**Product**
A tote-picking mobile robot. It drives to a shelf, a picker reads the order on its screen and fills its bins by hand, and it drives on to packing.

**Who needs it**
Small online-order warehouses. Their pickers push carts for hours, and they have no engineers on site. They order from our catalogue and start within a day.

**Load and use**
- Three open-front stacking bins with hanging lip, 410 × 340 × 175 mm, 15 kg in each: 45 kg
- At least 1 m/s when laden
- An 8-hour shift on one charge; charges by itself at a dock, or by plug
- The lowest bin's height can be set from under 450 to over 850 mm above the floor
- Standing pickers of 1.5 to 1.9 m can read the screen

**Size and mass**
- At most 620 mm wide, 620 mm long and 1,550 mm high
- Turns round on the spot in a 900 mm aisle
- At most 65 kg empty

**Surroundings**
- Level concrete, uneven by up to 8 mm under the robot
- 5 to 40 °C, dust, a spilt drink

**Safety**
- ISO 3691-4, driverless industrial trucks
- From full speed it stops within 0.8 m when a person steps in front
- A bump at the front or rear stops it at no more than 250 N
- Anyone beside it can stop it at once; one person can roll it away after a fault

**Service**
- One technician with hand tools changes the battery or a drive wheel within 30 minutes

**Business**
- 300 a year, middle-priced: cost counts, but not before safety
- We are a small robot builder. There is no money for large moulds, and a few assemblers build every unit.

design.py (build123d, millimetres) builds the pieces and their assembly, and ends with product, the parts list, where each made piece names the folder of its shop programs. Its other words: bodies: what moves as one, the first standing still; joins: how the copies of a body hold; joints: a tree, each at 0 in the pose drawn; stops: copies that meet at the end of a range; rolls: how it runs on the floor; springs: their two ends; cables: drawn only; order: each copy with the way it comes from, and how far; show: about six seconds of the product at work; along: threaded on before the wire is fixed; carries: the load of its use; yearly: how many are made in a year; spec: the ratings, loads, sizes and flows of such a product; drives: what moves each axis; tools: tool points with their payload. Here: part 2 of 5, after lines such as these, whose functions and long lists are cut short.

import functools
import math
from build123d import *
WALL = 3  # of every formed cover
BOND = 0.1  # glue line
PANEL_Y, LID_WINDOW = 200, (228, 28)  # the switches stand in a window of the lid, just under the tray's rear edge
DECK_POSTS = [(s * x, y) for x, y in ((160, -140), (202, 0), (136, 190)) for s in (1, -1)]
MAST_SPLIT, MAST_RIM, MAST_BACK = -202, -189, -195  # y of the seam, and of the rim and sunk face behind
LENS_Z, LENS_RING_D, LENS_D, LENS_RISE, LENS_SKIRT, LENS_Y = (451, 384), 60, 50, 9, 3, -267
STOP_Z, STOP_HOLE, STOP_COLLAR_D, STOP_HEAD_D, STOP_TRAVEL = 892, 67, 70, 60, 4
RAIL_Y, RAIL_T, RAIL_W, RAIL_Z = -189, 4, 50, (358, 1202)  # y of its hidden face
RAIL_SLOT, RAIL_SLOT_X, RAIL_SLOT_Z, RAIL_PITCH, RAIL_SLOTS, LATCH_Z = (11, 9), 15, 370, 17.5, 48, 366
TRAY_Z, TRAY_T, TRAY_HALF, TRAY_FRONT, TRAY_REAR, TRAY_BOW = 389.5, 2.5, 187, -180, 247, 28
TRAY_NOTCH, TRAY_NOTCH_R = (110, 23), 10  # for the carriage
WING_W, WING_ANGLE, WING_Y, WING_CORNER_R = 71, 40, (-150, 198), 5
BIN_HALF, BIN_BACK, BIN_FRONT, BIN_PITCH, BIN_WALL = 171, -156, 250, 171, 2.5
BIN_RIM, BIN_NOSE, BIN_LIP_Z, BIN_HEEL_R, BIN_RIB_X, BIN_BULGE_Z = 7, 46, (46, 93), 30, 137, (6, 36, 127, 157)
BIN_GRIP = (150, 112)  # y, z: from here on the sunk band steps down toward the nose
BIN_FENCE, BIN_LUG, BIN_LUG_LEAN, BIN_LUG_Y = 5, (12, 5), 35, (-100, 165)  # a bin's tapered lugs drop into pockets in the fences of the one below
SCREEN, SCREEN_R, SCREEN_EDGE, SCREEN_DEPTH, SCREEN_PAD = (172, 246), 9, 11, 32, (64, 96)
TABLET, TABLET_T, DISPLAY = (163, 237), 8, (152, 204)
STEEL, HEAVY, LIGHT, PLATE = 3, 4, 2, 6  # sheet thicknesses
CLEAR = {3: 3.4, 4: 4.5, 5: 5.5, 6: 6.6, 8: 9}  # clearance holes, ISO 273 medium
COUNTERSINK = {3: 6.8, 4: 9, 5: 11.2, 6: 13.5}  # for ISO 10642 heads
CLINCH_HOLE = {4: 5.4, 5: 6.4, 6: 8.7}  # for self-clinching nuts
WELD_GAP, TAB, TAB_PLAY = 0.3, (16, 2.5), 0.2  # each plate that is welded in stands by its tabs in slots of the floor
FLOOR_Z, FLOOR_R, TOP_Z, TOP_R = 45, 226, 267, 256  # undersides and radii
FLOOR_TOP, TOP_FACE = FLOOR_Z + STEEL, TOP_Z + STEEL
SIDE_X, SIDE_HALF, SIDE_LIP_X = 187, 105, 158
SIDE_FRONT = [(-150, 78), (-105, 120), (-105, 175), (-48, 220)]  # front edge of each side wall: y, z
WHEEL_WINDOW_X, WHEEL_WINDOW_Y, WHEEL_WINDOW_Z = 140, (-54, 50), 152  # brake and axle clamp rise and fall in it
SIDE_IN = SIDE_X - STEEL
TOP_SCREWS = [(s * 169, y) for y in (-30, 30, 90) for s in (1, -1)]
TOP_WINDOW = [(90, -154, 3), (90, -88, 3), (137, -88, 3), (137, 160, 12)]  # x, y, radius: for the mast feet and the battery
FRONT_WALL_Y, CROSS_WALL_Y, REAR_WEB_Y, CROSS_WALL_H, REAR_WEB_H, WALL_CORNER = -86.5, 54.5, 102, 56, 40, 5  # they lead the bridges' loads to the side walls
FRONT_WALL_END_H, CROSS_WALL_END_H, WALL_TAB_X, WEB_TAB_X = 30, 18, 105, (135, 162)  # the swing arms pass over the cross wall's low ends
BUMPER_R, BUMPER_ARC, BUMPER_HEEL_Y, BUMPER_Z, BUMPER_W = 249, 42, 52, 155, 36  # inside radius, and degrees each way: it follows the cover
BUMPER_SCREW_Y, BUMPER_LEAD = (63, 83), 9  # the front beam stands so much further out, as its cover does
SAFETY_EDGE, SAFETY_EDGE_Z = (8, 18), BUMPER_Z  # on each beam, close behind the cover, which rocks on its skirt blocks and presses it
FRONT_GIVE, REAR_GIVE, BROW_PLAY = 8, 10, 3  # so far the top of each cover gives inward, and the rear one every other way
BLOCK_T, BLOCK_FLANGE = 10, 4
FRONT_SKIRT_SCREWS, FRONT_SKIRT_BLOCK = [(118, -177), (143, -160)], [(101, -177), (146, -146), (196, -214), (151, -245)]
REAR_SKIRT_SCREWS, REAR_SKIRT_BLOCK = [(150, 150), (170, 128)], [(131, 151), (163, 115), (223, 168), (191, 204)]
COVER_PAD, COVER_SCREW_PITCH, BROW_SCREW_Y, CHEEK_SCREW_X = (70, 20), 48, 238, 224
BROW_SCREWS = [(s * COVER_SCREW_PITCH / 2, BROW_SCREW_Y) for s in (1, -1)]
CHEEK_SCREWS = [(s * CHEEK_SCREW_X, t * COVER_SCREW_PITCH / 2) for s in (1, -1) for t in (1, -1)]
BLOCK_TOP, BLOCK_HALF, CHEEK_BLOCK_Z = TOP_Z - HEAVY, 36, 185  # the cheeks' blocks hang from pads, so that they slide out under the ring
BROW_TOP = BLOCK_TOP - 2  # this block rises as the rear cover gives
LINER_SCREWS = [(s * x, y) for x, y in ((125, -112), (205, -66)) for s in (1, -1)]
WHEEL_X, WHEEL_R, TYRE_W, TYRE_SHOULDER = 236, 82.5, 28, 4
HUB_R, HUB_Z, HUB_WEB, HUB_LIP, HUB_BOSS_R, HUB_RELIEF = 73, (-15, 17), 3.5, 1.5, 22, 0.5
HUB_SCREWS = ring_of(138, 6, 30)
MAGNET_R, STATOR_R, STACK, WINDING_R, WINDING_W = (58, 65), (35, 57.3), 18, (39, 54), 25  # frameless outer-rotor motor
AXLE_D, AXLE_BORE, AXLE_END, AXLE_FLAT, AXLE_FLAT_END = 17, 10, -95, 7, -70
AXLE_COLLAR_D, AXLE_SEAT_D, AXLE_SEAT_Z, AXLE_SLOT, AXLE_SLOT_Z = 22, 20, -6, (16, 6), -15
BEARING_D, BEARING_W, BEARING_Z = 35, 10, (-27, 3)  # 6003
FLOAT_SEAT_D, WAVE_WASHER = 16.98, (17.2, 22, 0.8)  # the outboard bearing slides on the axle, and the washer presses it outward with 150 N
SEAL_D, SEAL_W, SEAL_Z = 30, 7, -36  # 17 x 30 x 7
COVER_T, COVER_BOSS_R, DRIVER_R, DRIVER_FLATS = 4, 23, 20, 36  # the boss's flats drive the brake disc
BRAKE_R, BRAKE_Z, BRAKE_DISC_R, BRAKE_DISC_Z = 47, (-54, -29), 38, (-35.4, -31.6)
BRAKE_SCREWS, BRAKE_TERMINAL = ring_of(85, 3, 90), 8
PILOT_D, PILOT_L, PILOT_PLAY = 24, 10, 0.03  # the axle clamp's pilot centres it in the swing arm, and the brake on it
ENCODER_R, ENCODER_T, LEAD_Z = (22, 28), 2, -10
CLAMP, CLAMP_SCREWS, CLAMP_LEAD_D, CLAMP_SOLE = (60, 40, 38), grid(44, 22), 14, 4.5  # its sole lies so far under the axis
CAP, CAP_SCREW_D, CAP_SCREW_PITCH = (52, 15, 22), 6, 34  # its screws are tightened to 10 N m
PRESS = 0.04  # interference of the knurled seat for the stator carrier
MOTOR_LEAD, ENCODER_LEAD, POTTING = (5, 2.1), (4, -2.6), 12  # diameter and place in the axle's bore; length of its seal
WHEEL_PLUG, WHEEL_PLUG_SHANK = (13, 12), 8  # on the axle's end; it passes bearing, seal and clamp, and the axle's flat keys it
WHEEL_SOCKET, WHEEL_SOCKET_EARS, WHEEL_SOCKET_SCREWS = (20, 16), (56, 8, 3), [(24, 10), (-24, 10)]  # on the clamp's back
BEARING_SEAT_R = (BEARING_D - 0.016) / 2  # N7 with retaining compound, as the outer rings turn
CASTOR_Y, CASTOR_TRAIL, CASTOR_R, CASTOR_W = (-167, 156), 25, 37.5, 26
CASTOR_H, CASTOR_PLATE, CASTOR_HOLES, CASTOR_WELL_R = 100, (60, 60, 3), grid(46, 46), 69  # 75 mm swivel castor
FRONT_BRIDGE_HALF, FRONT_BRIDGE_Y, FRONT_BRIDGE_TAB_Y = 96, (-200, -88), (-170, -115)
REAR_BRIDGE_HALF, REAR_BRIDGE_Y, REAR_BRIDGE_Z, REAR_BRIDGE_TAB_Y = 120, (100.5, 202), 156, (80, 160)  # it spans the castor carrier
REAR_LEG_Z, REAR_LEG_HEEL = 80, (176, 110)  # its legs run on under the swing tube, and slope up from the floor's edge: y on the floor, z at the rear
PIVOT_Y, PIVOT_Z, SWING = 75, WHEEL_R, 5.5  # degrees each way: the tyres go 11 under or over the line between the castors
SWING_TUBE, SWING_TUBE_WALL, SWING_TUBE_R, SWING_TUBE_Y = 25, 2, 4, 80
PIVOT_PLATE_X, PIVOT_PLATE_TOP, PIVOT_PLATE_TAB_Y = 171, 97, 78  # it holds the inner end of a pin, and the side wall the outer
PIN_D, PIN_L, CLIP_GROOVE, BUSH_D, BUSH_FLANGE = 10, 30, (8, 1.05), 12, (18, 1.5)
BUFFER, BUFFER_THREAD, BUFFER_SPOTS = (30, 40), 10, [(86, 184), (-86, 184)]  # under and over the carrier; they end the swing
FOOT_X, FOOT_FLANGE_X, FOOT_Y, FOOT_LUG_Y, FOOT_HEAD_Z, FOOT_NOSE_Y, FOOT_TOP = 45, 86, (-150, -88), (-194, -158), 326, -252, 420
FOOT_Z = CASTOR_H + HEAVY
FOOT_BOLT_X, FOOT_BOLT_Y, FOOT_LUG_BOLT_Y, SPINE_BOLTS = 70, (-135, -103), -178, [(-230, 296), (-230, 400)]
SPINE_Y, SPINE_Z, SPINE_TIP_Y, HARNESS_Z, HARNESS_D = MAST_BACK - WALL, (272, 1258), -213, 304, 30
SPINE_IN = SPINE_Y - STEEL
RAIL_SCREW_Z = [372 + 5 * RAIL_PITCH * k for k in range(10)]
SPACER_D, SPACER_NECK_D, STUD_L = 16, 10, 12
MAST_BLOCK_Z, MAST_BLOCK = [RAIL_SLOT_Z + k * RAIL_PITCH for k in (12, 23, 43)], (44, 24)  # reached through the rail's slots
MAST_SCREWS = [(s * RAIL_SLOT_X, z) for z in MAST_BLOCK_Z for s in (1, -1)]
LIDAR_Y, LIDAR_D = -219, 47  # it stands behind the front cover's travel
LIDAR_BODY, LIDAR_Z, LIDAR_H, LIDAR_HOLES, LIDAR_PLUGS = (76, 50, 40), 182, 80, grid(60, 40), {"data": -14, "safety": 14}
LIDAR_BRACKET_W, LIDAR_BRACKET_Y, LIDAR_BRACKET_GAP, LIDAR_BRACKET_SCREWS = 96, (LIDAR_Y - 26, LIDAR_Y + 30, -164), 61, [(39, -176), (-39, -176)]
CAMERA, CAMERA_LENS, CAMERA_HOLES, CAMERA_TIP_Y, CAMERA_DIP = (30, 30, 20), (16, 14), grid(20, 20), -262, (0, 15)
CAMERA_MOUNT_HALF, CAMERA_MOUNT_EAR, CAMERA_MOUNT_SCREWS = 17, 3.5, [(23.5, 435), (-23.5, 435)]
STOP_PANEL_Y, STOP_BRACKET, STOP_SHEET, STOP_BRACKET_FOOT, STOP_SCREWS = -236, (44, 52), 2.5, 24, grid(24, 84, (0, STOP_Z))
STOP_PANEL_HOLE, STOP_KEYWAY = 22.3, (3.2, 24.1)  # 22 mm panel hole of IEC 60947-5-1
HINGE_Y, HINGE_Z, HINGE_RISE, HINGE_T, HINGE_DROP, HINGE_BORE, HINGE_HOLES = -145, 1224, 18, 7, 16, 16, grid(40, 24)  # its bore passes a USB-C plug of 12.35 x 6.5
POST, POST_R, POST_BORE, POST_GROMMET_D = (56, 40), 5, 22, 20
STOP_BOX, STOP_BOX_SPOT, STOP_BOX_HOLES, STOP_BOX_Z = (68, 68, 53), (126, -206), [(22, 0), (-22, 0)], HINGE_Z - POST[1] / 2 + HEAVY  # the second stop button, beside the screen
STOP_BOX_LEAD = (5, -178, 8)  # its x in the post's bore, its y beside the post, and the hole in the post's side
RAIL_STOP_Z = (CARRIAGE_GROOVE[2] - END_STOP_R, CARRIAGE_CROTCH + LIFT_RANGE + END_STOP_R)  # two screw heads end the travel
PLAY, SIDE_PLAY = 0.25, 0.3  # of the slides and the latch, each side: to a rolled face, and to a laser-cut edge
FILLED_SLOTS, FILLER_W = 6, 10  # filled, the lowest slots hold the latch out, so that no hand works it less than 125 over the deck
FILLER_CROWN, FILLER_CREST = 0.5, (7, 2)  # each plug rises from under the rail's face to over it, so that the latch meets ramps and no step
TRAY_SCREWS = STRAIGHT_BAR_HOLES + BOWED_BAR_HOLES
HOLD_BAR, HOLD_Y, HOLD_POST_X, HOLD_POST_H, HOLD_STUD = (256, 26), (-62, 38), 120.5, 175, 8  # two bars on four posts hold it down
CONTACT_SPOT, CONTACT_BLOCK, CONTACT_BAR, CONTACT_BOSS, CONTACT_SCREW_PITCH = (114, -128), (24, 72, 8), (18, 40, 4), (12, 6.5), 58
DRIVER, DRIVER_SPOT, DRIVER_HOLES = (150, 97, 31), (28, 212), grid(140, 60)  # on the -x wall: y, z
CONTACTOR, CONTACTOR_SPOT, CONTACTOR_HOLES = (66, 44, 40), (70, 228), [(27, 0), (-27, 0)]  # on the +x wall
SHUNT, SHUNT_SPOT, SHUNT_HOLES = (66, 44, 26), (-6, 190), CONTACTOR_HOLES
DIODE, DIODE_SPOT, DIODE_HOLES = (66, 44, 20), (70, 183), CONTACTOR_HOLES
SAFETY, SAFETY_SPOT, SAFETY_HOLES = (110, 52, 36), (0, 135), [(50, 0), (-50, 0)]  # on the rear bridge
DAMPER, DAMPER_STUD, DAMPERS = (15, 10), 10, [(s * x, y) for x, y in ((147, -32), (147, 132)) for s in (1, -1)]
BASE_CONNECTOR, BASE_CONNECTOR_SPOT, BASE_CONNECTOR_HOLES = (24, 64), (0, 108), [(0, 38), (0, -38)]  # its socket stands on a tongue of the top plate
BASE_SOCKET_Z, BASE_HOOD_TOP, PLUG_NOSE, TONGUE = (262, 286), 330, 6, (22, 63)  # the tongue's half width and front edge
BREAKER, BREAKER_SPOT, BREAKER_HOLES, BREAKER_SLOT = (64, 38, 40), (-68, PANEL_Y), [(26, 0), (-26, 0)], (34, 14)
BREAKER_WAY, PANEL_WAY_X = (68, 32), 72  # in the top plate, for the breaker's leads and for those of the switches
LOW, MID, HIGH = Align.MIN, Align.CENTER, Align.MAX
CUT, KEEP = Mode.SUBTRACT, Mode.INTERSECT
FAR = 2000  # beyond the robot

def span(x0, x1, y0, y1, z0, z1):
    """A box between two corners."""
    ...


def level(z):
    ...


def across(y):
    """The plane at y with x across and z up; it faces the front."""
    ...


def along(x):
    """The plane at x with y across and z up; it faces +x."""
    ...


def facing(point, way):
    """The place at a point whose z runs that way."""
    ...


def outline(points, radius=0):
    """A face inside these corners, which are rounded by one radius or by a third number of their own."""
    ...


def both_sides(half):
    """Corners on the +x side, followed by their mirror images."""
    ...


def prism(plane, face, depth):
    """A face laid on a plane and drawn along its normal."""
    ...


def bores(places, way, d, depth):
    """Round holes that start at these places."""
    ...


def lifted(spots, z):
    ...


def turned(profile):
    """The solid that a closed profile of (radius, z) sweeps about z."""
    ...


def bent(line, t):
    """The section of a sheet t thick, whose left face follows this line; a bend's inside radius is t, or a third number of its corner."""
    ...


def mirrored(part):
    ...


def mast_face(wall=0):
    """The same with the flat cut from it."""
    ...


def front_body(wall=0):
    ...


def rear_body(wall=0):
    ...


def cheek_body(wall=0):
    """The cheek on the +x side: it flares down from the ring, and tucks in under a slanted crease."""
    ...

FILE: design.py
# ---- Rail, tray and bins
def make_rail():
    with BuildPart() as rail:
        with BuildSketch(across(RAIL_Y + RAIL_T)):
            with Locations((0, sum(RAIL_Z) / 2)):
                RectangleRounded(RAIL_W, RAIL_Z[1] - RAIL_Z[0], 3)
            with Locations((0, RAIL_SLOT_Z + (RAIL_SLOTS - 1) / 2 * RAIL_PITCH)), GridLocations(2 * RAIL_SLOT_X, RAIL_PITCH, 2, RAIL_SLOTS):
                Rectangle(*RAIL_SLOT, mode=CUT)
            with Locations(*[(0, z) for z in RAIL_STOP_Z]):
                Circle(8 / 2, mode=CUT)
        extrude(amount=RAIL_T)
        with Locations(*[facing((0, RAIL_Y + RAIL_T, z), (0, 1, 0)) for z in RAIL_SCREW_Z]):
            CounterSinkHole(CLEAR[5] / 2, COUNTERSINK[5] / 2, counter_sink_angle=90)
    return rail.part


def make_slot_filler():
    """A comb behind the rail, drawn about the middle of the lowest slot; it bears on the mast's back"""
    half, tall, face = FILLER_W / 2, RAIL_SLOT[1] / 2 - SIDE_PLAY, RAIL_Y + RAIL_T
    with BuildPart() as plug:
        with BuildSketch(across(face - FILLER_CROWN)):
            Rectangle(FILLER_W, 2 * tall)
        with BuildSketch(across(face + FILLER_CROWN)):
            Rectangle(*FILLER_CREST)
        loft(ruled=True)
        add(span(-half, half, RAIL_Y - BOND, face - FILLER_CROWN, -tall, tall))
    with BuildPart() as comb:
        add(span(-half, half, MAST_BACK + BOND, RAIL_Y - BOND, -RAIL_PITCH / 2, (FILLED_SLOTS - 0.5) * RAIL_PITCH))
        with Locations(*[(0, 0, k * RAIL_PITCH) for k in range(FILLED_SLOTS)]):
            add(plug.part)
    return comb.part


def make_tray():
    slant = math.radians(WING_ANGLE)
    knee, tip = TRAY_HALF - TRAY_T * math.tan(slant / 2), Vector(math.cos(slant), math.sin(slant)) * WING_W
    run = 2 * TRAY_T * math.tan(slant / 2)  # the bend ends so far up the wing
    with BuildPart() as tray:
        add(prism(across(TRAY_FRONT), bent([(-knee - tip.X, TRAY_T + tip.Y), (-knee, TRAY_T), (knee, TRAY_T), (knee + tip.X, TRAY_T + tip.Y)], TRAY_T), -500))
        with BuildSketch(level(-1)):
            with BuildLine():
                Polyline(*[(x, y) for x, y in both_sides([(knee - run, TRAY_REAR), (300, TRAY_REAR), (300, 400)])])
                ThreePointArc((run - knee, TRAY_REAR), (0, TRAY_REAR + TRAY_BOW), (knee - run, TRAY_REAR))
            make_face()
            with Locations((0, TRAY_FRONT)):
                RectangleRounded(TRAY_NOTCH[0], 2 * TRAY_NOTCH[1], TRAY_NOTCH_R)
        extrude(amount=100, mode=CUT)
        for s in (1, -1):
            wing = Plane((s * knee, 0, TRAY_T), x_dir=(s * math.cos(slant), 0, math.sin(slant)), z_dir=(-math.sin(slant), 0, s * math.cos(slant)))
            for end, tip_y in zip((TRAY_FRONT, TRAY_REAR), WING_Y):
                add(prism(wing.offset(-10), outline([(run, end), (WING_W, tip_y, WING_CORNER_R), (WING_W, 0.8 * tip_y), (WING_W + 5, 0.8 * tip_y), (WING_W + 5, end * 1.1), (run, end * 1.1)]), 20), mode=CUT)
        with Locations(*lifted(TRAY_SCREWS, TRAY_T)):
            CounterSinkHole(CLEAR[3] / 2, COUNTERSINK[3] / 2, counter_sink_angle=90)
    return tray.part


def bin_lug(y, z, play=0):
    """A stacking lug as seen from the side, or with some play its pocket."""
    half, tall = BIN_LUG[0] / 2 + play, BIN_LUG[1]
    flare = tall * math.tan(math.radians(BIN_LUG_LEAN))
    return outline([(y - half, z), (y + half, z), (y + half + flare, z + tall), (y - half - flare, z + tall)])


def bin_section(wall=0):
    """The sides bulge out between a tucked foot and a sunk band under the rim."""
    side = BIN_HALF - BIN_RIM - wall
    bulge = [(side + out, z) for out, z in zip((0, BIN_RIM - 1, BIN_RIM - 1, 0), BIN_BULGE_Z)]
    with BuildPart() as section:
        add(prism(across(FAR), outline(both_sides([(side, -1), *bulge, (side, BIN_PITCH + 2)])), 2 * FAR))
        add([span(s * side, s * FAR, BIN_GRIP[0] - wall, FAR, BIN_GRIP[1] - wall, FAR) for s in (1, -1)], mode=CUT)
    return section.part


def make_bin():
    """An open-front stacking bin: the next one stands on the ledges along its sides."""
    side, top, (low, high) = BIN_HALF - BIN_RIM, BIN_PITCH, BIN_LIP_Z
    back, nose, w = BIN_BACK + BIN_RIM, BIN_FRONT - BIN_NOSE, BIN_WALL
    lip, hook = BIN_FRONT - 4, BIN_BACK - 4
    with BuildPart() as room:
        add(prism(along(-BIN_HALF), outline([(back + w, w, BIN_HEEL_R - w), (nose - 1, w, 40 - w), (lip - w, low + 1), (lip - w, high), (FAR, high), (FAR, top + 1),
                                             (hook, top + 1), (hook, top - 10), (back + w, top - 10)]), 2 * BIN_HALF))
        add(bin_section(w), mode=KEEP)
    with BuildPart() as hanger:
        add(prism(along(-side), outline([(back + w, top - 10), (hook, top - 10), (hook, top - 35), (hook + 3, top - 35), (hook + 3, top - 13), (back + w, top - 13)]), 2 * side))
        add(prism(across(0), outline(both_sides([(side - 10, top - 35), (side - 1, top - 13), (side - 1, top)])), FAR), mode=KEEP)
    with BuildPart() as box:
        add(prism(along(-BIN_HALF), outline([(back, 0, BIN_HEEL_R), (nose, 0, 40), (lip, low), (lip, high), (nose, top), (back, top)]), 2 * BIN_HALF))
        add(bin_section(), mode=KEEP)
        add(room.part, mode=CUT)
        # label field with a bead above and below, hanging lip at the back
        add([span(-BIN_HALF, BIN_HALF, lip - w, BIN_FRONT, high - 9, high), span(-BIN_HALF, BIN_HALF, lip - w, BIN_FRONT, low, low + 3), span(-BIN_HALF, BIN_HALF, lip - w, lip, low, high)])
        add(hanger.part)
        for s in (1, -1):
            add(span(s * (side - 5), s * BIN_HALF, back, nose, top - 3, top))  # ledge
            add(prism(along(s * (side + 0.5)), outline([(back, top - 3), (nose - 2, top - 3), (nose - 2, top + BIN_FENCE), (back, top + BIN_FENCE, 6)]), s * (BIN_RIM - 0.5)))  # fence
            for y in BIN_LUG_Y:
                add(prism(along(s * side), bin_lug(y, top, 0.5), s * (BIN_RIM - 2)), mode=CUT)
                add(prism(along(s * (side - 1)), bin_lug(y, 0), s * (BIN_RIM - 1.5)))
            add(span(s * (BIN_HALF - w), s * BIN_HALF, back, nose - 2, top - 12, top))  # skirt
            add(prism(along(s * side), outline([(nose - 2, top + BIN_FENCE), (nose - 2, top - 3), (lip - w, high - 5), (BIN_FRONT, high), (nose + 4, top + 3)]), s * BIN_RIM))
            add(prism(along(s * BIN_RIB_X - 2), outline([(nose - 16, 0), (nose + 24, 0), (nose + 30, 33), (nose, 5), (nose - 16, 1)]), 4))  # foot rib
    return box.part


# ---- Screen: drawn about the middle of the glass, which faces +z
def make_screen_housing():
    rim, pad, slope = (SCREEN[0] - 12, SCREEN[1] - 12), SCREEN_PAD, SCREEN_DEPTH - SCREEN_EDGE
    with BuildPart() as housing:
        with BuildSketch():
            RectangleRounded(*SCREEN, SCREEN_R)
        extrude(amount=-SCREEN_EDGE)
        chamfer(housing.edges().group_by(Axis.Z)[0], 2)
        chamfer(housing.edges().group_by(Axis.Z)[-1], 1)
        for z, size in ((-SCREEN_EDGE, rim), (-SCREEN_DEPTH, pad)):
            with BuildSketch(level(z)):
                Rectangle(*size)
        loft(ruled=True)
        facets = [f for f in housing.faces() if 0.3 < -f.normal_at().Z < 0.99 and f.area > 2000]
        for facet in facets:  # a sunk panel in each
            add(Solid.extrude(Face(facet.outer_wire().offset_2d(-9, Kind.INTERSECTION)), -facet.normal_at()), mode=CUT)
        with BuildSketch():
            RectangleRounded(TABLET[0] + 0.6, TABLET[1] + 0.6, SCREEN_R - 4)
        extrude(amount=-TABLET_T - BOND, mode=CUT)
        for z, size in ((-TABLET_T, (rim[0] - 8, rim[1] - 10)), (4 - SCREEN_DEPTH, pad)):
            with BuildSketch(level(z)):
                Rectangle(*size)
        loft(ruled=True, mode=CUT)
        add(bores([(x, y - HINGE_DROP, 0) for x, y in HINGE_HOLES], (0, 0, -1), CLEAR[4], 40), mode=CUT)
        add(bores([(0, -HINGE_DROP, 0)], (0, 0, -1), HINGE_BORE, 40), mode=CUT)
    return housing.part


def make_tablet():
    with BuildPart() as tablet:
        with BuildSketch():
            RectangleRounded(*TABLET, SCREEN_R - 4)
        extrude(amount=-TABLET_T)
        with BuildSketch():
            Rectangle(*DISPLAY)
            with Locations((0, (TABLET[1] + DISPLAY[1]) / 4)):
                SlotOverall(34, 3)
            with Locations((0, -(TABLET[1] + DISPLAY[1]) / 4)):
                Circle(4)
        extrude(amount=-0.4, mode=CUT)
        add(span(-8, 8, -HINGE_DROP - 5, -HINGE_DROP + 5, -TABLET_T - 6, -TABLET_T))  # socket
    return tablet.part


# ---- Frame
def both_hands(spots):
    return [(s * x, y) for s in (1, -1) for x, y in spots]


def moved_to(spots, centre):
    return [(centre[0] + x, centre[1] + y) for x, y in spots]


def drill(plane, spots, d, depth):
    """Round holes from a plane along its normal, to be cut."""
    return bores([plane.from_local_coords(Vector(x, y)) for x, y in spots], plane.z_dir, d, depth)


def tabs(spots, size, z, play=0):
    """Tabs of this plan that hang from z, or with some play their slots."""
    (a, b), deep = (side / 2 + play for side in size), STEEL if play else TAB[1]
    return [span(x - a, x + a, y - b, y + b, z - deep, z) for x, y in spots]


TAB_ACROSS, TAB_ALONG = (TAB[0], STEEL), (HEAVY, TAB[0])
WALL_TABS, WEB_TABS = both_hands([(WALL_TAB_X, 0)]), [(x, 0) for x in WEB_TAB_X]
FRONT_BRIDGE_TABS = both_hands([(FRONT_BRIDGE_HALF - HEAVY / 2, y) for y in FRONT_BRIDGE_TAB_Y])
REAR_BRIDGE_TABS = both_hands([(REAR_BRIDGE_HALF - HEAVY / 2, y) for y in REAR_BRIDGE_TAB_Y])
SKIRT_SCREWS = both_hands(FRONT_SKIRT_SCREWS) + both_hands(REAR_SKIRT_SCREWS)
PIVOT = (PIVOT_Y, PIVOT_Z)
HOLD_POSTS = [(s * HOLD_POST_X, y) for y in HOLD_Y for s in (1, -1)]
CONTACT_SPOTS = [(s * CONTACT_SPOT[0], CONTACT_SPOT[1]) for s in (1, -1)]
CONTACT_SCREWS = [(x, y + t * CONTACT_SCREW_PITCH / 2) for x, y in CONTACT_SPOTS for t in (1, -1)]
BUMPER_SCREWS = [(y, BUMPER_Z) for y in BUMPER_SCREW_Y] + [(-y - BUMPER_LEAD, BUMPER_Z) for y in BUMPER_SCREW_Y]
DRIVER_SCREWS = moved_to(DRIVER_HOLES, DRIVER_SPOT)
SWITCHGEAR_SCREWS = moved_to(CONTACTOR_HOLES, CONTACTOR_SPOT) + moved_to(SHUNT_HOLES, SHUNT_SPOT) + moved_to(DIODE_HOLES, DIODE_SPOT)
SAFETY_SCREWS, BASE_SOCKET_SCREWS = moved_to(SAFETY_HOLES, SAFETY_SPOT), moved_to(BASE_CONNECTOR_HOLES, BASE_CONNECTOR_SPOT)
LEAD_WAYS = [BREAKER_SPOT, (PANEL_WAY_X, PANEL_Y)]
CASTOR_SCREWS = [moved_to(CASTOR_HOLES, (0, y)) for y in CASTOR_Y]
FOOT_BOLTS = [(s * FOOT_BOLT_X, y) for s in (1, -1) for y in FOOT_BOLT_Y]
LUG_BOLTS = [(s * FOOT_BOLT_X, FOOT_LUG_BOLT_Y) for s in (1, -1)]
MAST_STUDS = CAMERA_MOUNT_SCREWS + STOP_SCREWS


def make_chassis():
    lip, top, nose, (front, rear) = SIDE_LIP_X, TOP_Z - STEEL, SIDE_FRONT[0][0], WHEEL_WINDOW_Y
    with BuildPart() as tub:
        add(prism(across(SIDE_HALF), bent([(-lip, top), (-SIDE_IN, top), (-SIDE_IN, FLOOR_TOP), (SIDE_IN, FLOOR_TOP), (SIDE_IN, top), (lip, top)], STEEL), SIDE_HALF - nose))
        add(prism(along(-200), outline([*SIDE_FRONT, (SIDE_FRONT[-1][0], 300), (nose, 300)]), 400), mode=CUT)
        with BuildSketch(level(FLOOR_Z)):
            Circle(FLOOR_R)
            Rectangle(2 * (SIDE_IN - 2 * STEEL), FAR, mode=KEEP)
        extrude(amount=STEEL)
        with BuildSketch(level(FLOOR_Z)):  # wells for the castors
            with Locations(*[(0, y + math.copysign(50, y)) for y in CASTOR_Y]):
                SlotCenterToCenter(100, 2 * CASTOR_WELL_R, rotation=90)
        extrude(amount=STEEL, mode=CUT)
        add(prism(along(-200), outline([(front, FLOOR_TOP), (rear, FLOOR_TOP), (rear, WHEEL_WINDOW_Z, 12), (front, WHEEL_WINDOW_Z, 12)]), 400), mode=CUT)
        add([prism(level(FLOOR_Z), outline([(s * WHEEL_WINDOW_X, front, 8), (s * 200, front), (s * 200, rear), (s * WHEEL_WINDOW_X, rear, 8)]), STEEL) for s in (1, -1)], mode=CUT)
        walls = moved_to(WALL_TABS, (0, FRONT_WALL_Y)) + moved_to(WALL_TABS, (0, CROSS_WALL_Y)) + both_hands(moved_to(WEB_TABS, (0, REAR_WEB_Y)))
        legs = FRONT_BRIDGE_TABS + REAR_BRIDGE_TABS + both_hands([(PIVOT_PLATE_X - HEAVY / 2, PIVOT_PLATE_TAB_Y)])
        add(tabs(walls, TAB_ACROSS, FLOOR_TOP, TAB_PLAY) + tabs(legs, TAB_ALONG, FLOOR_TOP, TAB_PLAY), mode=CUT)
        for spots, d in ((BUFFER_SPOTS, CLEAR[6]), (HOLD_POSTS, CLINCH_HOLE[5]), (SKIRT_SCREWS, CLEAR[5]), (CONTACT_SPOTS, CONTACT_BOSS[0] + 0.5), (CONTACT_SCREWS, CLEAR[4])):
            add(drill(level(FLOOR_Z), spots, d, STEEL), mode=CUT)
        add(drill(level(top), TOP_SCREWS, CLINCH_HOLE[5], STEEL), mode=CUT)
        add(drill(along(-200), BUMPER_SCREWS, CLEAR[6], 400) + drill(along(-200), [PIVOT], PIN_D, 400), mode=CUT)
        add(drill(along(-SIDE_X), DRIVER_SCREWS, CLINCH_HOLE[4], STEEL) + drill(along(SIDE_IN), SWITCHGEAR_SCREWS, CLINCH_HOLE[4], STEEL), mode=CUT)
    return tub.part


WALL_FOOT = [(SIDE_IN - WELD_GAP - WALL_CORNER, 0), (SIDE_IN - WELD_GAP, WALL_CORNER)]  # it clears the tub's bend


def upright(corners, spots):
    """A plate that stands across the floor on its tabs."""
    with BuildPart() as plate:
        add(prism(across(STEEL / 2), outline(corners), STEEL))
        add(tabs(spots, TAB_ACROSS, 0))
    return plate.part


def floor_wall(end):
    """It runs from side wall to side wall, and its ends are so high."""
    return upright(both_sides([*WALL_FOOT, (SIDE_IN - WELD_GAP, end), (PIVOT_PLATE_X, end, 4), (WHEEL_WINDOW_X, CROSS_WALL_H)]), WALL_TABS)


def make_front_wall():
    """It stands before the battery."""
    return floor_wall(FRONT_WALL_END_H)


def make_cross_wall():
    """It stands behind the battery."""
    return floor_wall(CROSS_WALL_END_H)

def make_rear_web():
    return upright([(REAR_BRIDGE_HALF, 0), *WALL_FOOT, (SIDE_IN - WELD_GAP, REAR_WEB_H), (REAR_BRIDGE_HALF, REAR_WEB_H)], WEB_TABS)


def make_pivot_plate():
    """It stands between the cross wall and a rear web."""
    front, rear = CROSS_WALL_Y + STEEL / 2, REAR_WEB_Y - STEEL / 2
    with BuildPart() as plate:
        add(prism(along(-HEAVY / 2), outline([(front, FLOOR_TOP), (rear, FLOOR_TOP), (rear, PIVOT_PLATE_TOP, 8), (front, PIVOT_PLATE_TOP, 8)]), HEAVY))
        add(tabs([(0, PIVOT_PLATE_TAB_Y)], TAB_ALONG, FLOOR_TOP))
        add(drill(along(-HEAVY / 2), [PIVOT], PIN_D, HEAVY), mode=CUT)
    return plate.part


def bridge_body(half, front, rear, top=FOOT_Z, foot=FLOOR_TOP):
    return prism(across(rear), bent([(-half, foot), (-half, top), (half, top), (half, foot)], HEAVY), rear - front)


def make_front_bridge():
    with BuildPart() as bridge:
        add(bridge_body(FRONT_BRIDGE_HALF, *FRONT_BRIDGE_Y))
        add(tabs(FRONT_BRIDGE_TABS, TAB_ALONG, FLOOR_TOP))
        for spots, d in ((CASTOR_SCREWS[0], CLINCH_HOLE[6]), (FOOT_BOLTS, CLEAR[8]), (LIDAR_BRACKET_SCREWS, 4)):
            add(drill(level(CASTOR_H), spots, d, HEAVY), mode=CUT)
    return bridge.part


def make_rear_bridge():
    """It carries the upper buffers and the safety controller."""
    toe, (front, rear), (heel, knee), top = CROSS_WALL_Y + STEEL / 2, REAR_BRIDGE_Y, REAR_LEG_HEEL, REAR_BRIDGE_Z + HEAVY
    with BuildPart() as bridge:
        add(bridge_body(REAR_BRIDGE_HALF, toe, rear, top))
        for corners in ([(toe, REAR_LEG_Z), (front, REAR_LEG_Z, 4), (front, top), (toe, top)], [(heel, FLOOR_TOP), (rear, FLOOR_TOP), (rear, knee)]):
            add(prism(along(-SIDE_X), outline(corners), 2 * SIDE_X), mode=CUT)
        add(tabs(REAR_BRIDGE_TABS, TAB_ALONG, FLOOR_TOP))
        for spots, d in ((BUFFER_SPOTS, CLEAR[6]), (SAFETY_SCREWS, 4)):
            add(drill(level(REAR_BRIDGE_Z), spots, d, HEAVY), mode=CUT)
    return bridge.part


def make_top_plate():
    (half, tip), rear = TONGUE, TOP_WINDOW[-1][1]
    with BuildPart() as plate:
        with BuildSketch():
            Circle(TOP_R)
            add(outline(both_sides([*TOP_WINDOW, (half, rear, 8), (half, tip, 8)])), mode=CUT)
            with Locations(*LEAD_WAYS):
                SlotOverall(*BREAKER_WAY, mode=CUT)
            with Locations(BASE_CONNECTOR_SPOT):
                RectangleRounded(BASE_CONNECTOR[0] + 1, BASE_CONNECTOR[1] + 1, 2, mode=CUT)
            for spots, d in ((TOP_SCREWS + CHEEK_SCREWS + DECK_POSTS, CLEAR[5]), (DAMPERS, CLEAR[4]), (LINER_SCREWS + BASE_SOCKET_SCREWS, 3), (BROW_SCREWS, CLINCH_HOLE[5]), (LUG_BOLTS, CLINCH_HOLE[6])):
                with Locations(*spots):
                    Circle(d / 2, mode=CUT)
        extrude(amount=STEEL)
    return plate.part


def make_cover_pad():
    with BuildPart() as pad:
        with BuildSketch():
            RectangleRounded(*COVER_PAD, 3)
            with GridLocations(COVER_SCREW_PITCH, 0, 2, 1):
                Circle(CLEAR[5] / 2, mode=CUT)
        extrude(amount=HEAVY)
    return pad.part


def make_bumper():
    """The rear beam; the front one is the same, turned about. Its legs lie on the side walls."""
    arc = math.radians(BUMPER_ARC)
    apex = BUMPER_R / math.cos(arc)
    line = both_sides([(SIDE_X, BUMPER_HEEL_Y), (SIDE_X, apex - SIDE_X * math.tan(arc)), (0, apex, BUMPER_R)])
    with BuildPart() as beam:
        add(prism(level(BUMPER_Z - BUMPER_W / 2), bent(line, HEAVY), BUMPER_W))
        add(drill(along(-200), BUMPER_SCREWS[:2], CLINCH_HOLE[6], 400), mode=CUT)
    return beam.part


def make_safety_edge():
    """It bends, and is drawn as it lies on the rear beam"""
    (thick, tall), inner = SAFETY_EDGE, BUMPER_R + HEAVY + BOND
    with BuildPart() as edge:
        with BuildSketch(Plane.XZ.rotated((0, 0, 90 - BUMPER_ARC))):
            add(outline([(inner + out, SAFETY_EDGE_Z + s * tall / 2, out / 2) for out, s in ((0, 1), (0, -1), (thick, -1), (thick, 1))]))
        revolve(revolution_arc=2 * BUMPER_ARC)
    return edge.part


@functools.cache
def make_left_foot():
    """One cheek of the mast foot: it stands behind the lidar slot and reaches over it to the spine."""
    (front, rear), x, corner = FOOT_Y, FOOT_X, 2 * HEAVY
    with BuildPart() as foot:
        add(prism(along(x), outline([(front, FOOT_Z + corner), (rear, FOOT_Z + corner), (rear, FOOT_HEAD_Z, 30), (MAST_SPLIT - 1, FOOT_HEAD_Z, 4), (MAST_SPLIT - 1, FOOT_TOP, 6),
                                     (FOOT_NOSE_Y, FOOT_TOP, 6), (FOOT_NOSE_Y, TOP_FACE + corner, 6), (front, TOP_FACE + corner, 4)]), HEAVY))
        for z, (y0, y1), holes, size in ((FOOT_Z, FOOT_Y, FOOT_BOLT_Y, 8), (TOP_FACE, FOOT_LUG_Y, [FOOT_LUG_BOLT_Y], 6)):
            add(prism(across(y1), bent([(x + HEAVY, z + corner + 1), (x + HEAVY, z + HEAVY), (FOOT_FLANGE_X, z + HEAVY)], HEAVY), y1 - y0))
            add(drill(level(z), [(FOOT_BOLT_X, y) for y in holes], CLEAR[size], HEAVY), mode=CUT)
        add(drill(along(x), SPINE_BOLTS, CLEAR[8], HEAVY), mode=CUT)
    return foot.part


def make_right_foot():
    return mirrored(make_left_foot())


def make_spine():
    """A steel channel, open to the front, whose flanges taper with the mast."""
    half, (low, high) = FOOT_X, SPINE_Z
    with BuildPart() as spine:
        add(prism(level(low), bent([(-half, FOOT_NOSE_Y), (-half, SPINE_Y), (half, SPINE_Y), (half, FOOT_NOSE_Y)], STEEL), high - low))
        add(prism(along(-50), outline([(FOOT_NOSE_Y, FOOT_TOP), (SPINE_TIP_Y, high), (FOOT_NOSE_Y, high)]), 100), mode=CUT)
        add(drill(along(-50), SPINE_BOLTS, CLEAR[8], 100), mode=CUT)
        for spots, d in (([(0, z) for z in RAIL_SCREW_Z], CLINCH_HOLE[5]), (MAST_SCREWS + moved_to(HINGE_HOLES, (0, HINGE_Z)), CLEAR[4]), (MAST_STUDS, 4), ([(0, HARNESS_Z)], HARNESS_D), ([(0, HINGE_Z)], POST_GROMMET_D)):
            add(drill(across(SPINE_Y), spots, d, STEEL), mode=CUT)
    return spine.part


def make_rail_spacer():
    """Its neck bears on the spine, so that the mast's back carries no load."""
    bore, tall = CLEAR[5] / 2, RAIL_Y - SPINE_Y
    with BuildPart() as spacer:
        add(turned([(bore, 0), (SPACER_NECK_D / 2, 0), (SPACER_NECK_D / 2, WALL + 0.4), (SPACER_D / 2, WALL + 0.4), (SPACER_D / 2, tall), (bore, tall)]))
    return spacer.part


def make_lidar_bracket():
    nose, web, heel = LIDAR_BRACKET_Y
    with BuildPart() as bracket:
        add(prism(along(-LIDAR_BRACKET_W / 2), bent([(nose, LIDAR_Z), (web, LIDAR_Z), (web, FOOT_Z + LIGHT), (heel, FOOT_Z + LIGHT)], LIGHT), LIDAR_BRACKET_W))
        add(drill(level(LIDAR_Z - LIGHT), moved_to(LIDAR_HOLES, (0, LIDAR_Y)), CLEAR[3], LIGHT), mode=CUT)
        add(drill(level(FOOT_Z), LIDAR_BRACKET_SCREWS, CLEAR[4], LIGHT), mode=CUT)
        add(prism(across(heel), outline(both_sides([(LIDAR_BRACKET_GAP / 2, FOOT_Z), (LIDAR_BRACKET_GAP / 2, FOOT_Z + 14, 3)])), heel - nose), mode=CUT)  # for the castor's nuts
    return bracket.part


def make_stop_bracket():
    wide, tall = STOP_BRACKET
    low, high, foot = STOP_Z - tall / 2 - STOP_SHEET, STOP_Z + tall / 2 + STOP_SHEET, SPINE_IN - STOP_SHEET
    with BuildPart() as bracket:
        add(prism(along(-wide / 2), bent([(foot, low - STOP_BRACKET_FOOT), (foot, low), (STOP_PANEL_Y, low), (STOP_PANEL_Y, high), (foot, high), (foot, high + STOP_BRACKET_FOOT)], STOP_SHEET), wide))
        add(drill(across(SPINE_IN), STOP_SCREWS, CLEAR[4], STOP_SHEET) + drill(across(STOP_PANEL_Y + STOP_SHEET), [(0, STOP_Z)], STOP_PANEL_HOLE, STOP_SHEET), mode=CUT)
        add(span(-STOP_KEYWAY[0] / 2, STOP_KEYWAY[0] / 2, STOP_PANEL_Y, STOP_PANEL_Y + STOP_SHEET, STOP_Z, STOP_Z + STOP_KEYWAY[1] - STOP_PANEL_HOLE / 2), mode=CUT)
    return bracket.part


def camera_place(k):
    """The middle of a camera's back; it looks along z."""
    dip, length = math.radians(CAMERA_DIP[k]), CAMERA[2] + CAMERA_LENS[1]
    way = Vector(0, -math.cos(dip), -math.sin(dip))
    return Plane(Vector(0, CAMERA_TIP_Y, LENS_Z[k]) - way * length, x_dir=(1, 0, 0), z_dir=way)


def make_camera_mount():
    def side_view(behind):
        seats = [camera_place(k).from_local_coords(Vector(0, up, -behind)) for k in (0, 1) for up in (18, -18)]
        return outline([(SPINE_IN + behind, seats[0].Z), *((p.Y, p.Z) for p in seats), (SPINE_IN + behind, seats[-1].Z)])
    with BuildPart() as mount:
        add(prism(along(-CAMERA_MOUNT_HALF), side_view(0), 2 * CAMERA_MOUNT_HALF))
        x, z = CAMERA_MOUNT_SCREWS[0]
        add(span(-x - 6, x + 6, SPINE_IN - CAMERA_MOUNT_EAR, SPINE_IN, z - 9, z + 9))
        add(prism(along(3 - CAMERA_MOUNT_HALF), outline([(SPINE_Y, 360), (SPINE_Y, 480), *((p.Y, p.Z) for p in (camera_place(k).from_local_coords(Vector(0, up, -3)) for k, up in ((0, 29), (0, -18), (1, 18), (1, -30))))]), 2 * CAMERA_MOUNT_HALF - 6), mode=CUT)
        add(drill(across(SPINE_IN), CAMERA_MOUNT_SCREWS, CLEAR[4], CAMERA_MOUNT_EAR), mode=CUT)
        for k in (0, 1):
            add(drill(camera_place(k).offset(-4), CAMERA_HOLES, CLEAR[3], 5) + drill(camera_place(k).offset(-4), [(0, 0)], 12, 5), mode=CUT)
    return mount.part


def make_screen_post():
    with BuildPart() as post:
        with BuildSketch():
            RectangleRounded(*POST, POST_R)
            Circle(POST_BORE / 2, mode=CUT)
            with Locations(*HINGE_HOLES):
                Circle(CLEAR[4] / 2, mode=CUT)
        extrude(amount=HINGE_Y - HINGE_RISE - HEAVY - SPINE_Y)
        add(bores([(0, 0, STOP_BOX_LEAD[1] - SPINE_Y)], (1, 0, 0), STOP_BOX_LEAD[2], POST[0]), mode=CUT)
    return post.part


def make_upper_stop_bracket():
    """A plate between post and hinge, whose far end is folded into a shelf for the second stop button."""
    (x, y), (wide, deep, _), rear = STOP_BOX_SPOT, STOP_BOX, HINGE_Y - HINGE_RISE
    half, low, top, front = POST[0] / 2, STOP_BOX_Z - HEAVY, HINGE_Z + POST[1] / 2, rear - HEAVY
    near, knee, tip = x - wide / 2 - 2, low + 2 * HEAVY + 1, y - deep / 2 - 1
    with BuildPart() as bracket:
        add(prism(across(rear), outline([(-half, low, POST_R), (half, low), (half + 10, knee), (near + 1, knee), (near + 1, top), (-half, top, POST_R)]), HEAVY))
        add(prism(along(near), bent([(tip, STOP_BOX_Z), (front, STOP_BOX_Z), (front, top)], HEAVY), wide + 4))
        add(drill(across(rear), moved_to(HINGE_HOLES, (0, HINGE_Z)), CLEAR[4], HEAVY) + drill(across(rear), [(0, HINGE_Z)], POST_BORE, HEAVY), mode=CUT)
        add(drill(level(low), moved_to(STOP_BOX_HOLES, STOP_BOX_SPOT), CLEAR[4], HEAVY), mode=CUT)
    return bracket.part


# ---- Blocks that are bonded inside the covers and take their screws
# Each is screwed to a copy of the frame, and its cover is laid on to the seams while a gap-filling methacrylate sets
INSERT_L = {4: 6, 5: 8}


def insert_holes(plane, spots, size):
    return drill(plane, spots, size + 1, INSERT_L[size] + 2)


def skirt_block(body, corners, screws):
    with BuildPart() as spare:
        add(body(WALL + BOND + BLOCK_FLANGE))
        add(span(0, FAR, -FAR, FAR, FLOOR_TOP + BLOCK_T, FAR), mode=KEEP)
    with BuildPart() as block:
        add(prism(level(FLOOR_TOP), outline(corners, 3), 32))
        add(body(WALL + BOND), mode=KEEP)
        add(spare.part, mode=CUT)
        add(insert_holes(level(FLOOR_TOP), screws, 5), mode=CUT)
    return block.part


@functools.cache
def make_left_front_block():
    return skirt_block(front_body, FRONT_SKIRT_BLOCK, FRONT_SKIRT_SCREWS)


@functools.cache
def make_left_rear_block():
    return skirt_block(rear_body, REAR_SKIRT_BLOCK, REAR_SKIRT_SCREWS)


def make_right_front_block():
    return mirrored(make_left_front_block())


def make_right_rear_block():
    return mirrored(make_left_rear_block())


def make_brow_block():
    """The shanks of two screws stand in its windows: they keep the rear cover's top, and let it give."""
    floor, wide = BROW_TOP - BLOCK_T, 5 + 2 * BROW_PLAY
    with BuildPart() as spare:
        add(rear_body(WALL + BOND + BLOCK_FLANGE))
        add(span(-FAR, FAR, 0, FAR, 0, floor), mode=KEEP)
    with BuildPart() as block:
        add(span(-BLOCK_HALF, BLOCK_HALF, BROW_SCREW_Y - 9, 300, BLOCK_TOP - 36, BROW_TOP))
        add(rear_body(WALL + BOND), mode=KEEP)
        add(spare.part, mode=CUT)
        with BuildSketch(level(floor)), Locations(*moved_to(BROW_SCREWS, (0, (REAR_GIVE - BROW_PLAY) / 2))):
            RectangleRounded(wide, 5 + BROW_PLAY + REAR_GIVE, 5 / 2)
        extrude(amount=BLOCK_T, mode=CUT)
    return block.part


def make_cheek_block():
    """For the +x cheek; the other cheek's is the same, turned about."""
    heel, floor = CHEEK_SCREW_X - 9, BLOCK_TOP - BLOCK_T
    with BuildPart() as spare:
        add(cheek_body(WALL + BOND + BLOCK_FLANGE))
        add(span(0, FAR, 3 - BLOCK_HALF, BLOCK_HALF - 3, 0, floor), mode=KEEP)
    with BuildPart() as block:
        add(prism(across(BLOCK_HALF), outline([(heel, BLOCK_TOP), (heel, floor), (262, CHEEK_BLOCK_Z), (290, CHEEK_BLOCK_Z), (290, BLOCK_TOP)]), 2 * BLOCK_HALF))
        add(cheek_body(WALL + BOND), mode=KEEP)
        add(spare.part, mode=CUT)
        add(insert_holes(level(floor), CHEEK_SCREWS[:2], 5), mode=CUT)
    return block.part


def mast_block(z):
    half, tall = MAST_BLOCK[0] / 2, MAST_BLOCK[1] / 2
    with BuildPart() as block:
        add(span(-half, half, -280, SPINE_IN, z - tall, z + tall))
        add(mast_face(WALL + BOND), mode=KEEP)
        add(span(3 - half, half - 3, block.part.bounding_box().min.Y + 6, SPINE_IN - BLOCK_T, z - tall, z + tall), mode=CUT)
        add(insert_holes(across(SPINE_IN), [(s * RAIL_SLOT_X, z) for s in (1, -1)], 4), mode=CUT)
    return block.part


def make_low_mast_block():
    return mast_block(MAST_BLOCK_Z[0])


def make_middle_mast_block():
    return mast_block(MAST_BLOCK_Z[1])


def make_high_mast_block():
    return mast_block(MAST_BLOCK_Z[2])


# ---- Hub drive: z runs outward from the middle of the tyre
def tube(inner, outer, z0, z1):
    return turned([(inner, z0), (outer, z0), (outer, z1), (inner, z1)])


def make_tyre():
    with BuildPart() as tyre:
        add(turned([(HUB_R + 0.05, -TYRE_W / 2), (WHEEL_R, -TYRE_W / 2, TYRE_SHOULDER), (WHEEL_R, TYRE_W / 2, TYRE_SHOULDER), (HUB_R + 0.05, TYRE_W / 2)]))
    return tyre.part


HUB_FLOOR, HUB_SEAT_FLOOR = HUB_Z[1] - HUB_WEB, BEARING_Z[1] + BEARING_W
HUB_OUTSIDE = [(HUB_R - 0.5, HUB_Z[0]), (HUB_R, HUB_Z[0] + 0.5), (HUB_R, TYRE_W / 2), (HUB_R + HUB_LIP, TYRE_W / 2), (HUB_R + HUB_LIP, HUB_Z[1] - 1.5), (HUB_R, HUB_Z[1])]


def make_hub():
    seat, ring = BEARING_SEAT_R, MAGNET_R[1]
    with BuildPart() as hub:
        add(turned([*HUB_OUTSIDE, (0, HUB_Z[1]), (0, HUB_SEAT_FLOOR + HUB_RELIEF), (seat - 3, HUB_SEAT_FLOOR + HUB_RELIEF), (seat - 3, HUB_SEAT_FLOOR), (seat, HUB_SEAT_FLOOR), (seat, BEARING_Z[1] + 0.5), (seat + 0.5, BEARING_Z[1]),
                    (HUB_BOSS_R, BEARING_Z[1]), (HUB_BOSS_R, HUB_FLOOR), (ring - 2, HUB_FLOOR), (ring - 2, STACK / 2), (ring, STACK / 2), (ring, HUB_Z[0] + 0.5), (ring + 0.5, HUB_Z[0])]))
        add(drill(level(HUB_Z[0]), HUB_SCREWS, 3, 8) + drill(level(HUB_Z[0]), HUB_SCREWS, 2.5, 11), mode=CUT)
    return hub.part


COVER_BACK, SPIGOT_R, SEAT_LAND_R = HUB_Z[0] - COVER_T, MAGNET_R[1] - 0.03, 14
COVER_OUTSIDE = [(DRIVER_R - 0.5, SEAL_Z), (DRIVER_R, SEAL_Z + 0.5), (DRIVER_R, BRAKE_Z[1] + 1), (COVER_BOSS_R, BRAKE_Z[1] + 1), (COVER_BOSS_R, COVER_BACK), (HUB_R, COVER_BACK), (HUB_R, HUB_Z[0]),
                 (SPIGOT_R, HUB_Z[0]), (SPIGOT_R, HUB_Z[0] + 2), (SPIGOT_R - 0.5, HUB_Z[0] + 2.5)]
COVER_INSIDE = [(SPIGOT_R - 4, HUB_Z[0] + 2.5), (SPIGOT_R - 4, HUB_Z[0]), (ENCODER_R[1] + 0.05, HUB_Z[0]), (ENCODER_R[1] + 0.05, BEARING_Z[0] + BEARING_W), (BEARING_SEAT_R + 0.5, BEARING_Z[0] + BEARING_W),
                (BEARING_SEAT_R, BEARING_Z[0] + BEARING_W - 0.5), (BEARING_SEAT_R, BEARING_Z[0]), (SEAT_LAND_R, BEARING_Z[0]), (SEAT_LAND_R, SEAL_Z + SEAL_W), (SEAL_D / 2, SEAL_Z + SEAL_W), (SEAL_D / 2, SEAL_Z + 0.5), (SEAL_D / 2 + 0.5, SEAL_Z)]


def make_hub_cover():
    with BuildPart() as cover:
        add(turned(COVER_OUTSIDE + COVER_INSIDE))
        add([span(s * DRIVER_FLATS / 2, s * 30, -30, 30, SEAL_Z, BRAKE_Z[1]) for s in (1, -1)], mode=CUT)
        add(drill(level(COVER_BACK), HUB_SCREWS, CLEAR[3], COVER_T), mode=CUT)
    return cover.part


AXLE_TIP, AXLE_BORE_END, AXLE_SHOULDER_Z = HUB_SEAT_FLOOR - HUB_RELIEF, AXLE_SLOT_Z + 6, BEARING_Z[1] - WAVE_WASHER[2]
AXLE_OUTSIDE = [(AXLE_D / 2 - 0.5, AXLE_END), (AXLE_D / 2, AXLE_END + 0.5), (AXLE_D / 2, BEARING_Z[0] + BEARING_W), (AXLE_COLLAR_D / 2, BEARING_Z[0] + BEARING_W), (AXLE_COLLAR_D / 2, AXLE_SEAT_Z),
                ((AXLE_SEAT_D + PRESS) / 2, AXLE_SEAT_Z), ((AXLE_SEAT_D + PRESS) / 2, AXLE_SHOULDER_Z - 0.3), ((AXLE_SEAT_D + PRESS) / 2 - 0.3, AXLE_SHOULDER_Z), (FLOAT_SEAT_D / 2, AXLE_SHOULDER_Z),
                (FLOAT_SEAT_D / 2, AXLE_TIP - 0.5), (FLOAT_SEAT_D / 2 - 0.5, AXLE_TIP)]


def make_axle():
    """Hollow for the leads, which leave by a slot between the bearings."""
    with BuildPart() as axle:
        add(turned([*AXLE_OUTSIDE, (0, AXLE_TIP), (0, AXLE_BORE_END + 3), (AXLE_BORE / 2, AXLE_BORE_END), (AXLE_BORE / 2, AXLE_END)]))
        add(span(-10, 10, -AXLE_FLAT, -10, AXLE_END, AXLE_FLAT_END), mode=CUT)
        with BuildSketch(along(0)):
            with Locations((0, AXLE_SLOT_Z)):
                SlotOverall(*AXLE_SLOT, rotation=90)
        extrude(amount=AXLE_COLLAR_D, both=True, mode=CUT)
    return axle.part


def make_potting():
    """It seals the axle's bore behind the plug, and grips both leads."""
    with BuildPart() as potting:
        with BuildSketch(level(AXLE_END + WHEEL_PLUG_SHANK)):
            Circle(AXLE_BORE / 2 - 0.02)
            for d, x in (MOTOR_LEAD, ENCODER_LEAD):
                with Locations((x, 0)):
                    Circle(d / 2, mode=CUT)
        extrude(amount=POTTING)
    return potting.part


def make_wheel_plug():
    (d, long), shank = WHEEL_PLUG, AXLE_BORE / 2 - 0.02
    with BuildPart() as plug:
        add(turned([(0, AXLE_END - long), (d / 2 - 1, AXLE_END - long), (d / 2, AXLE_END - long + 1), (d / 2, AXLE_END), (shank, AXLE_END), (shank, AXLE_END + WHEEL_PLUG_SHANK), (0, AXLE_END + WHEEL_PLUG_SHANK)]))
        add(span(-d, d, 1 - d / 2, -d, AXLE_END - long, AXLE_END), mode=CUT)  # key
    return plug.part


CARRIER_RIM_R, CARRIER_WEB_Z = 26, BEARING_Z[1] - 1.5
CARRIER_OUTSIDE = [(STATOR_R[0] - 0.5, AXLE_SEAT_Z), (STATOR_R[0], AXLE_SEAT_Z + 0.5), (STATOR_R[0], STACK / 2), (STATOR_R[0] + 2, STACK / 2), (STATOR_R[0] + 2, STACK / 2 + 2)]
CARRIER_INSIDE = [(CARRIER_RIM_R, STACK / 2 + 2), (CARRIER_RIM_R, CARRIER_WEB_Z), (AXLE_SEAT_D / 2, CARRIER_WEB_Z), (AXLE_SEAT_D / 2, AXLE_SEAT_Z)]


def make_stator_carrier():
    with BuildPart() as carrier:
        add(turned(CARRIER_OUTSIDE + CARRIER_INSIDE))
    return carrier.part


def make_stator():
    with BuildPart() as stator:
        add(tube(STATOR_R[0] + 0.02, STATOR_R[1], -STACK / 2, STACK / 2))
        with BuildSketch(level(-WINDING_W / 2)):  # a coil on each tooth
            with PolarLocations(sum(WINDING_R) / 2, 27):
                Rectangle(WINDING_R[1] - WINDING_R[0], 8)
        extrude(amount=WINDING_W)
        add(span(30, WINDING_R[0] + 1, -5, 5, LEAD_Z - 2.5, -STACK / 2 + 0.5))  # terminal
    return stator.part


def make_magnet_ring():
    with BuildPart() as ring:
        add(tube(MAGNET_R[0] + 3, MAGNET_R[1] - 0.03, -STACK / 2, STACK / 2))
        with BuildSketch(level(-STACK / 2)):
            with PolarLocations(MAGNET_R[0], 30):
                Rectangle(3.5, 10, align=(LOW, MID))
        extrude(amount=STACK)
    return ring.part


def make_ring(inner, outer, tall):
    with BuildPart() as ring:
        add(tube(inner / 2, outer / 2, 0, tall))
    return ring.part


def make_encoder_head():
    with BuildPart() as head:
        add(span(-ENCODER_R[1] - 1, -17, -9, 9, HUB_Z[0] + 0.8, AXLE_SEAT_Z - BOND))
    return head.part


def make_brake():
    (low, high), pilot = BRAKE_Z, PILOT_D / 2
    with BuildPart() as brake:
        add(turned([(pilot, low + 0.5), (pilot + 0.5, low), (BRAKE_R, low), (BRAKE_R, high), (DRIVER_R + 2, high), (DRIVER_R + 2, BRAKE_DISC_Z[1] + 0.1), (BRAKE_DISC_R + 0.5, BRAKE_DISC_Z[1] + 0.1),
                    (BRAKE_DISC_R + 0.5, BRAKE_DISC_Z[0] - 0.1), (DRIVER_R + 2, BRAKE_DISC_Z[0] - 0.1), (DRIVER_R + 2, SEAL_Z - 2), (pilot, SEAL_Z - 2)]))
        add(span(-6, 6, BRAKE_R - 1, BRAKE_R + BRAKE_TERMINAL, low + 1, low + 15))  # terminal
        add(drill(level(low), BRAKE_SCREWS, CLEAR[4], high - low), mode=CUT)
    return brake.part


def make_brake_disc():
    with BuildPart() as disc:
        with BuildSketch(level(BRAKE_DISC_Z[0])):
            Circle(DRIVER_R + 0.15)
            Rectangle(DRIVER_FLATS + 0.2, 60, mode=KEEP)
        hole = extrude(amount=BRAKE_DISC_Z[1] - BRAKE_DISC_Z[0], mode=Mode.PRIVATE)
        add(tube(0, BRAKE_DISC_R, *BRAKE_DISC_Z))
        add(hole, mode=CUT)
    return disc.part


CLAMP_FACE, CLAMP_SEAT_D, CLAMP_THREAD, SOCKET_THREAD = BRAKE_Z[0] - PLATE, AXLE_D + 0.03, 14, 8
CLAMP_BACK, CLAMP_STEP, PILOT_TIP = CLAMP_FACE - CLAMP[2], AXLE_FLAT_END - 1, CLAMP_FACE + PILOT_L
CAP_Z = CLAMP_STEP - 1 - CAP[2] / 2
CAP_SCREWS = [(s * CAP_SCREW_PITCH / 2, CAP_Z) for s in (1, -1)]


def make_axle_clamp():
    """The axle goes in up to the floor of the seat; its flat stands proud of the sole, so that the cap squeezes it."""
    (wide, tall, _), pilot, seat = CLAMP, (PILOT_D - PILOT_PLAY) / 2, CLAMP_SEAT_D / 2
    with BuildPart() as clamp:
        add(span(-wide / 2, wide / 2, -tall / 2, tall / 2, CLAMP_BACK, CLAMP_FACE))
        add(turned([(0, CLAMP_FACE), (pilot, CLAMP_FACE), (pilot, PILOT_TIP - 0.5), (pilot - 0.5, PILOT_TIP), (0, PILOT_TIP)]))
        add(turned([(0, CLAMP_BACK), (CLAMP_LEAD_D / 2, CLAMP_BACK), (CLAMP_LEAD_D / 2, AXLE_END), (seat, AXLE_END), (seat, PILOT_TIP - 0.5), (seat + 0.5, PILOT_TIP), (0, PILOT_TIP)]), mode=CUT)
        add(span(-wide, wide, -tall, -CLAMP_SOLE, CLAMP_BACK, CLAMP_STEP), mode=CUT)
        face, sole = lifted(CLAMP_SCREWS, CLAMP_FACE), [(x, -CLAMP_SOLE, z) for x, z in CAP_SCREWS]
        add(bores(face, (0, 0, -1), 6, CLAMP_THREAD) + bores(face, (0, 0, -1), 5, CLAMP_THREAD + 3), mode=CUT)
        add(bores(sole, (0, 1, 0), CAP_SCREW_D, tall), mode=CUT)
        add(drill(level(CLAMP_BACK), WHEEL_SOCKET_SCREWS, 3, SOCKET_THREAD) + drill(level(CLAMP_BACK), WHEEL_SOCKET_SCREWS, 2.5, SOCKET_THREAD + 2), mode=CUT)
    return clamp.part


def make_wheel_socket():
    """The wheel's plug goes home in it as the axle is pushed into the clamp; its leads leave upward."""
    (d, deep), (wide, tall, thick), up, bore = WHEEL_SOCKET, WHEEL_SOCKET_EARS, WHEEL_SOCKET_SCREWS[0][1], WHEEL_PLUG[0] / 2 + 0.1
    floor = AXLE_END - WHEEL_PLUG[1] - 0.5
    with BuildPart() as room:
        add(turned([(0, floor), (bore, floor), (bore, CLAMP_BACK - 0.6), (bore + 0.6, CLAMP_BACK), (0, CLAMP_BACK)]))
        add(span(-d, d, 0.9 - WHEEL_PLUG[0] / 2, -d, floor, CLAMP_BACK - 1), mode=CUT)  # key
    with BuildPart() as socket:
        add(prism(level(CLAMP_BACK - deep), outline(both_sides([(d / 2, -d / 2, 8), (d / 2, up + tall / 2)])), deep))
        add(prism(level(CLAMP_BACK - thick), outline(both_sides([(wide / 2, up + s * tall / 2) for s in (-1, 1)]), 3), thick))
        add([room.part, *drill(level(CLAMP_BACK - thick), WHEEL_SOCKET_SCREWS, CLEAR[3], thick)], mode=CUT)
    return socket.part


def make_clamp_cap():
    wide, tall, long = CAP
    with BuildPart() as cap:
        add(span(-wide / 2, wide / 2, -AXLE_FLAT - tall, -AXLE_FLAT, CAP_Z - long / 2, CAP_Z + long / 2))
        add(bores([(x, -AXLE_FLAT, z) for x, z in CAP_SCREWS], (0, -1, 0), CLEAR[CAP_SCREW_D], tall), mode=CUT)
    return cap.part

# ---- Castors: drawn about the swivel's axis on the floor
def make_castor_plate():
    with BuildPart() as plate:
        with BuildSketch(level(CASTOR_H)):
            RectangleRounded(*CASTOR_PLATE[:2], 5)
            with Locations(*CASTOR_HOLES):
                Circle(CLEAR[6] / 2, mode=CUT)
        extrude(amount=-CASTOR_PLATE[2])
        add(turned([(0, 97), (24, 97), (24, 91), (6, 91), (6, 84), (11, 84), (11, 81), (0, 81)]))  # upper race and king pin
    return plate.part


def make_castor_fork():
    gap = CASTOR_W / 2 + 1
    with BuildPart() as fork:
        add(tube(6.05, 24, 84.05, 90.95))
        for s in (1, -1):
            add(prism(along(s * gap), outline([(-17, 85), (17, 85), (CASTOR_TRAIL + 11, CASTOR_R + 6, 20), (CASTOR_TRAIL + 7, CASTOR_R - 10, 7), (CASTOR_TRAIL - 10, CASTOR_R - 9, 7)]), s * 2.5))
        add(drill(along(-gap - 4), [(CASTOR_TRAIL, CASTOR_R)], 8, 2 * gap + 8))
        add([b for s in (-1, 1) for b in bores([(s * (CASTOR_W / 2 + 0.1), CASTOR_TRAIL, CASTOR_R)], (s, 0, 0), 12, 1)])
    return fork.part


def make_castor_wheel():
    half = CASTOR_W / 2
    with BuildPart() as wheel:
        add(turned([(4.04, -half), (12, -half), (13, 3 - half), (27, 3 - half), (28, -half), (CASTOR_R, -half, 4), (CASTOR_R, half, 4), (28, half), (27, half - 3), (13, half - 3), (12, half), (4.04, half)]))
    return wheel.part


# ---- Swing frame
SWING_TUBE_MID = (SWING_TUBE_Y, CASTOR_H + HEAVY + SWING_TUBE / 2)
ARM_BRAKE_SCREWS, ARM_CLAMP_SCREWS = moved_to(BRAKE_SCREWS, (0, WHEEL_R)), moved_to(CLAMP_SCREWS, (0, WHEEL_R))
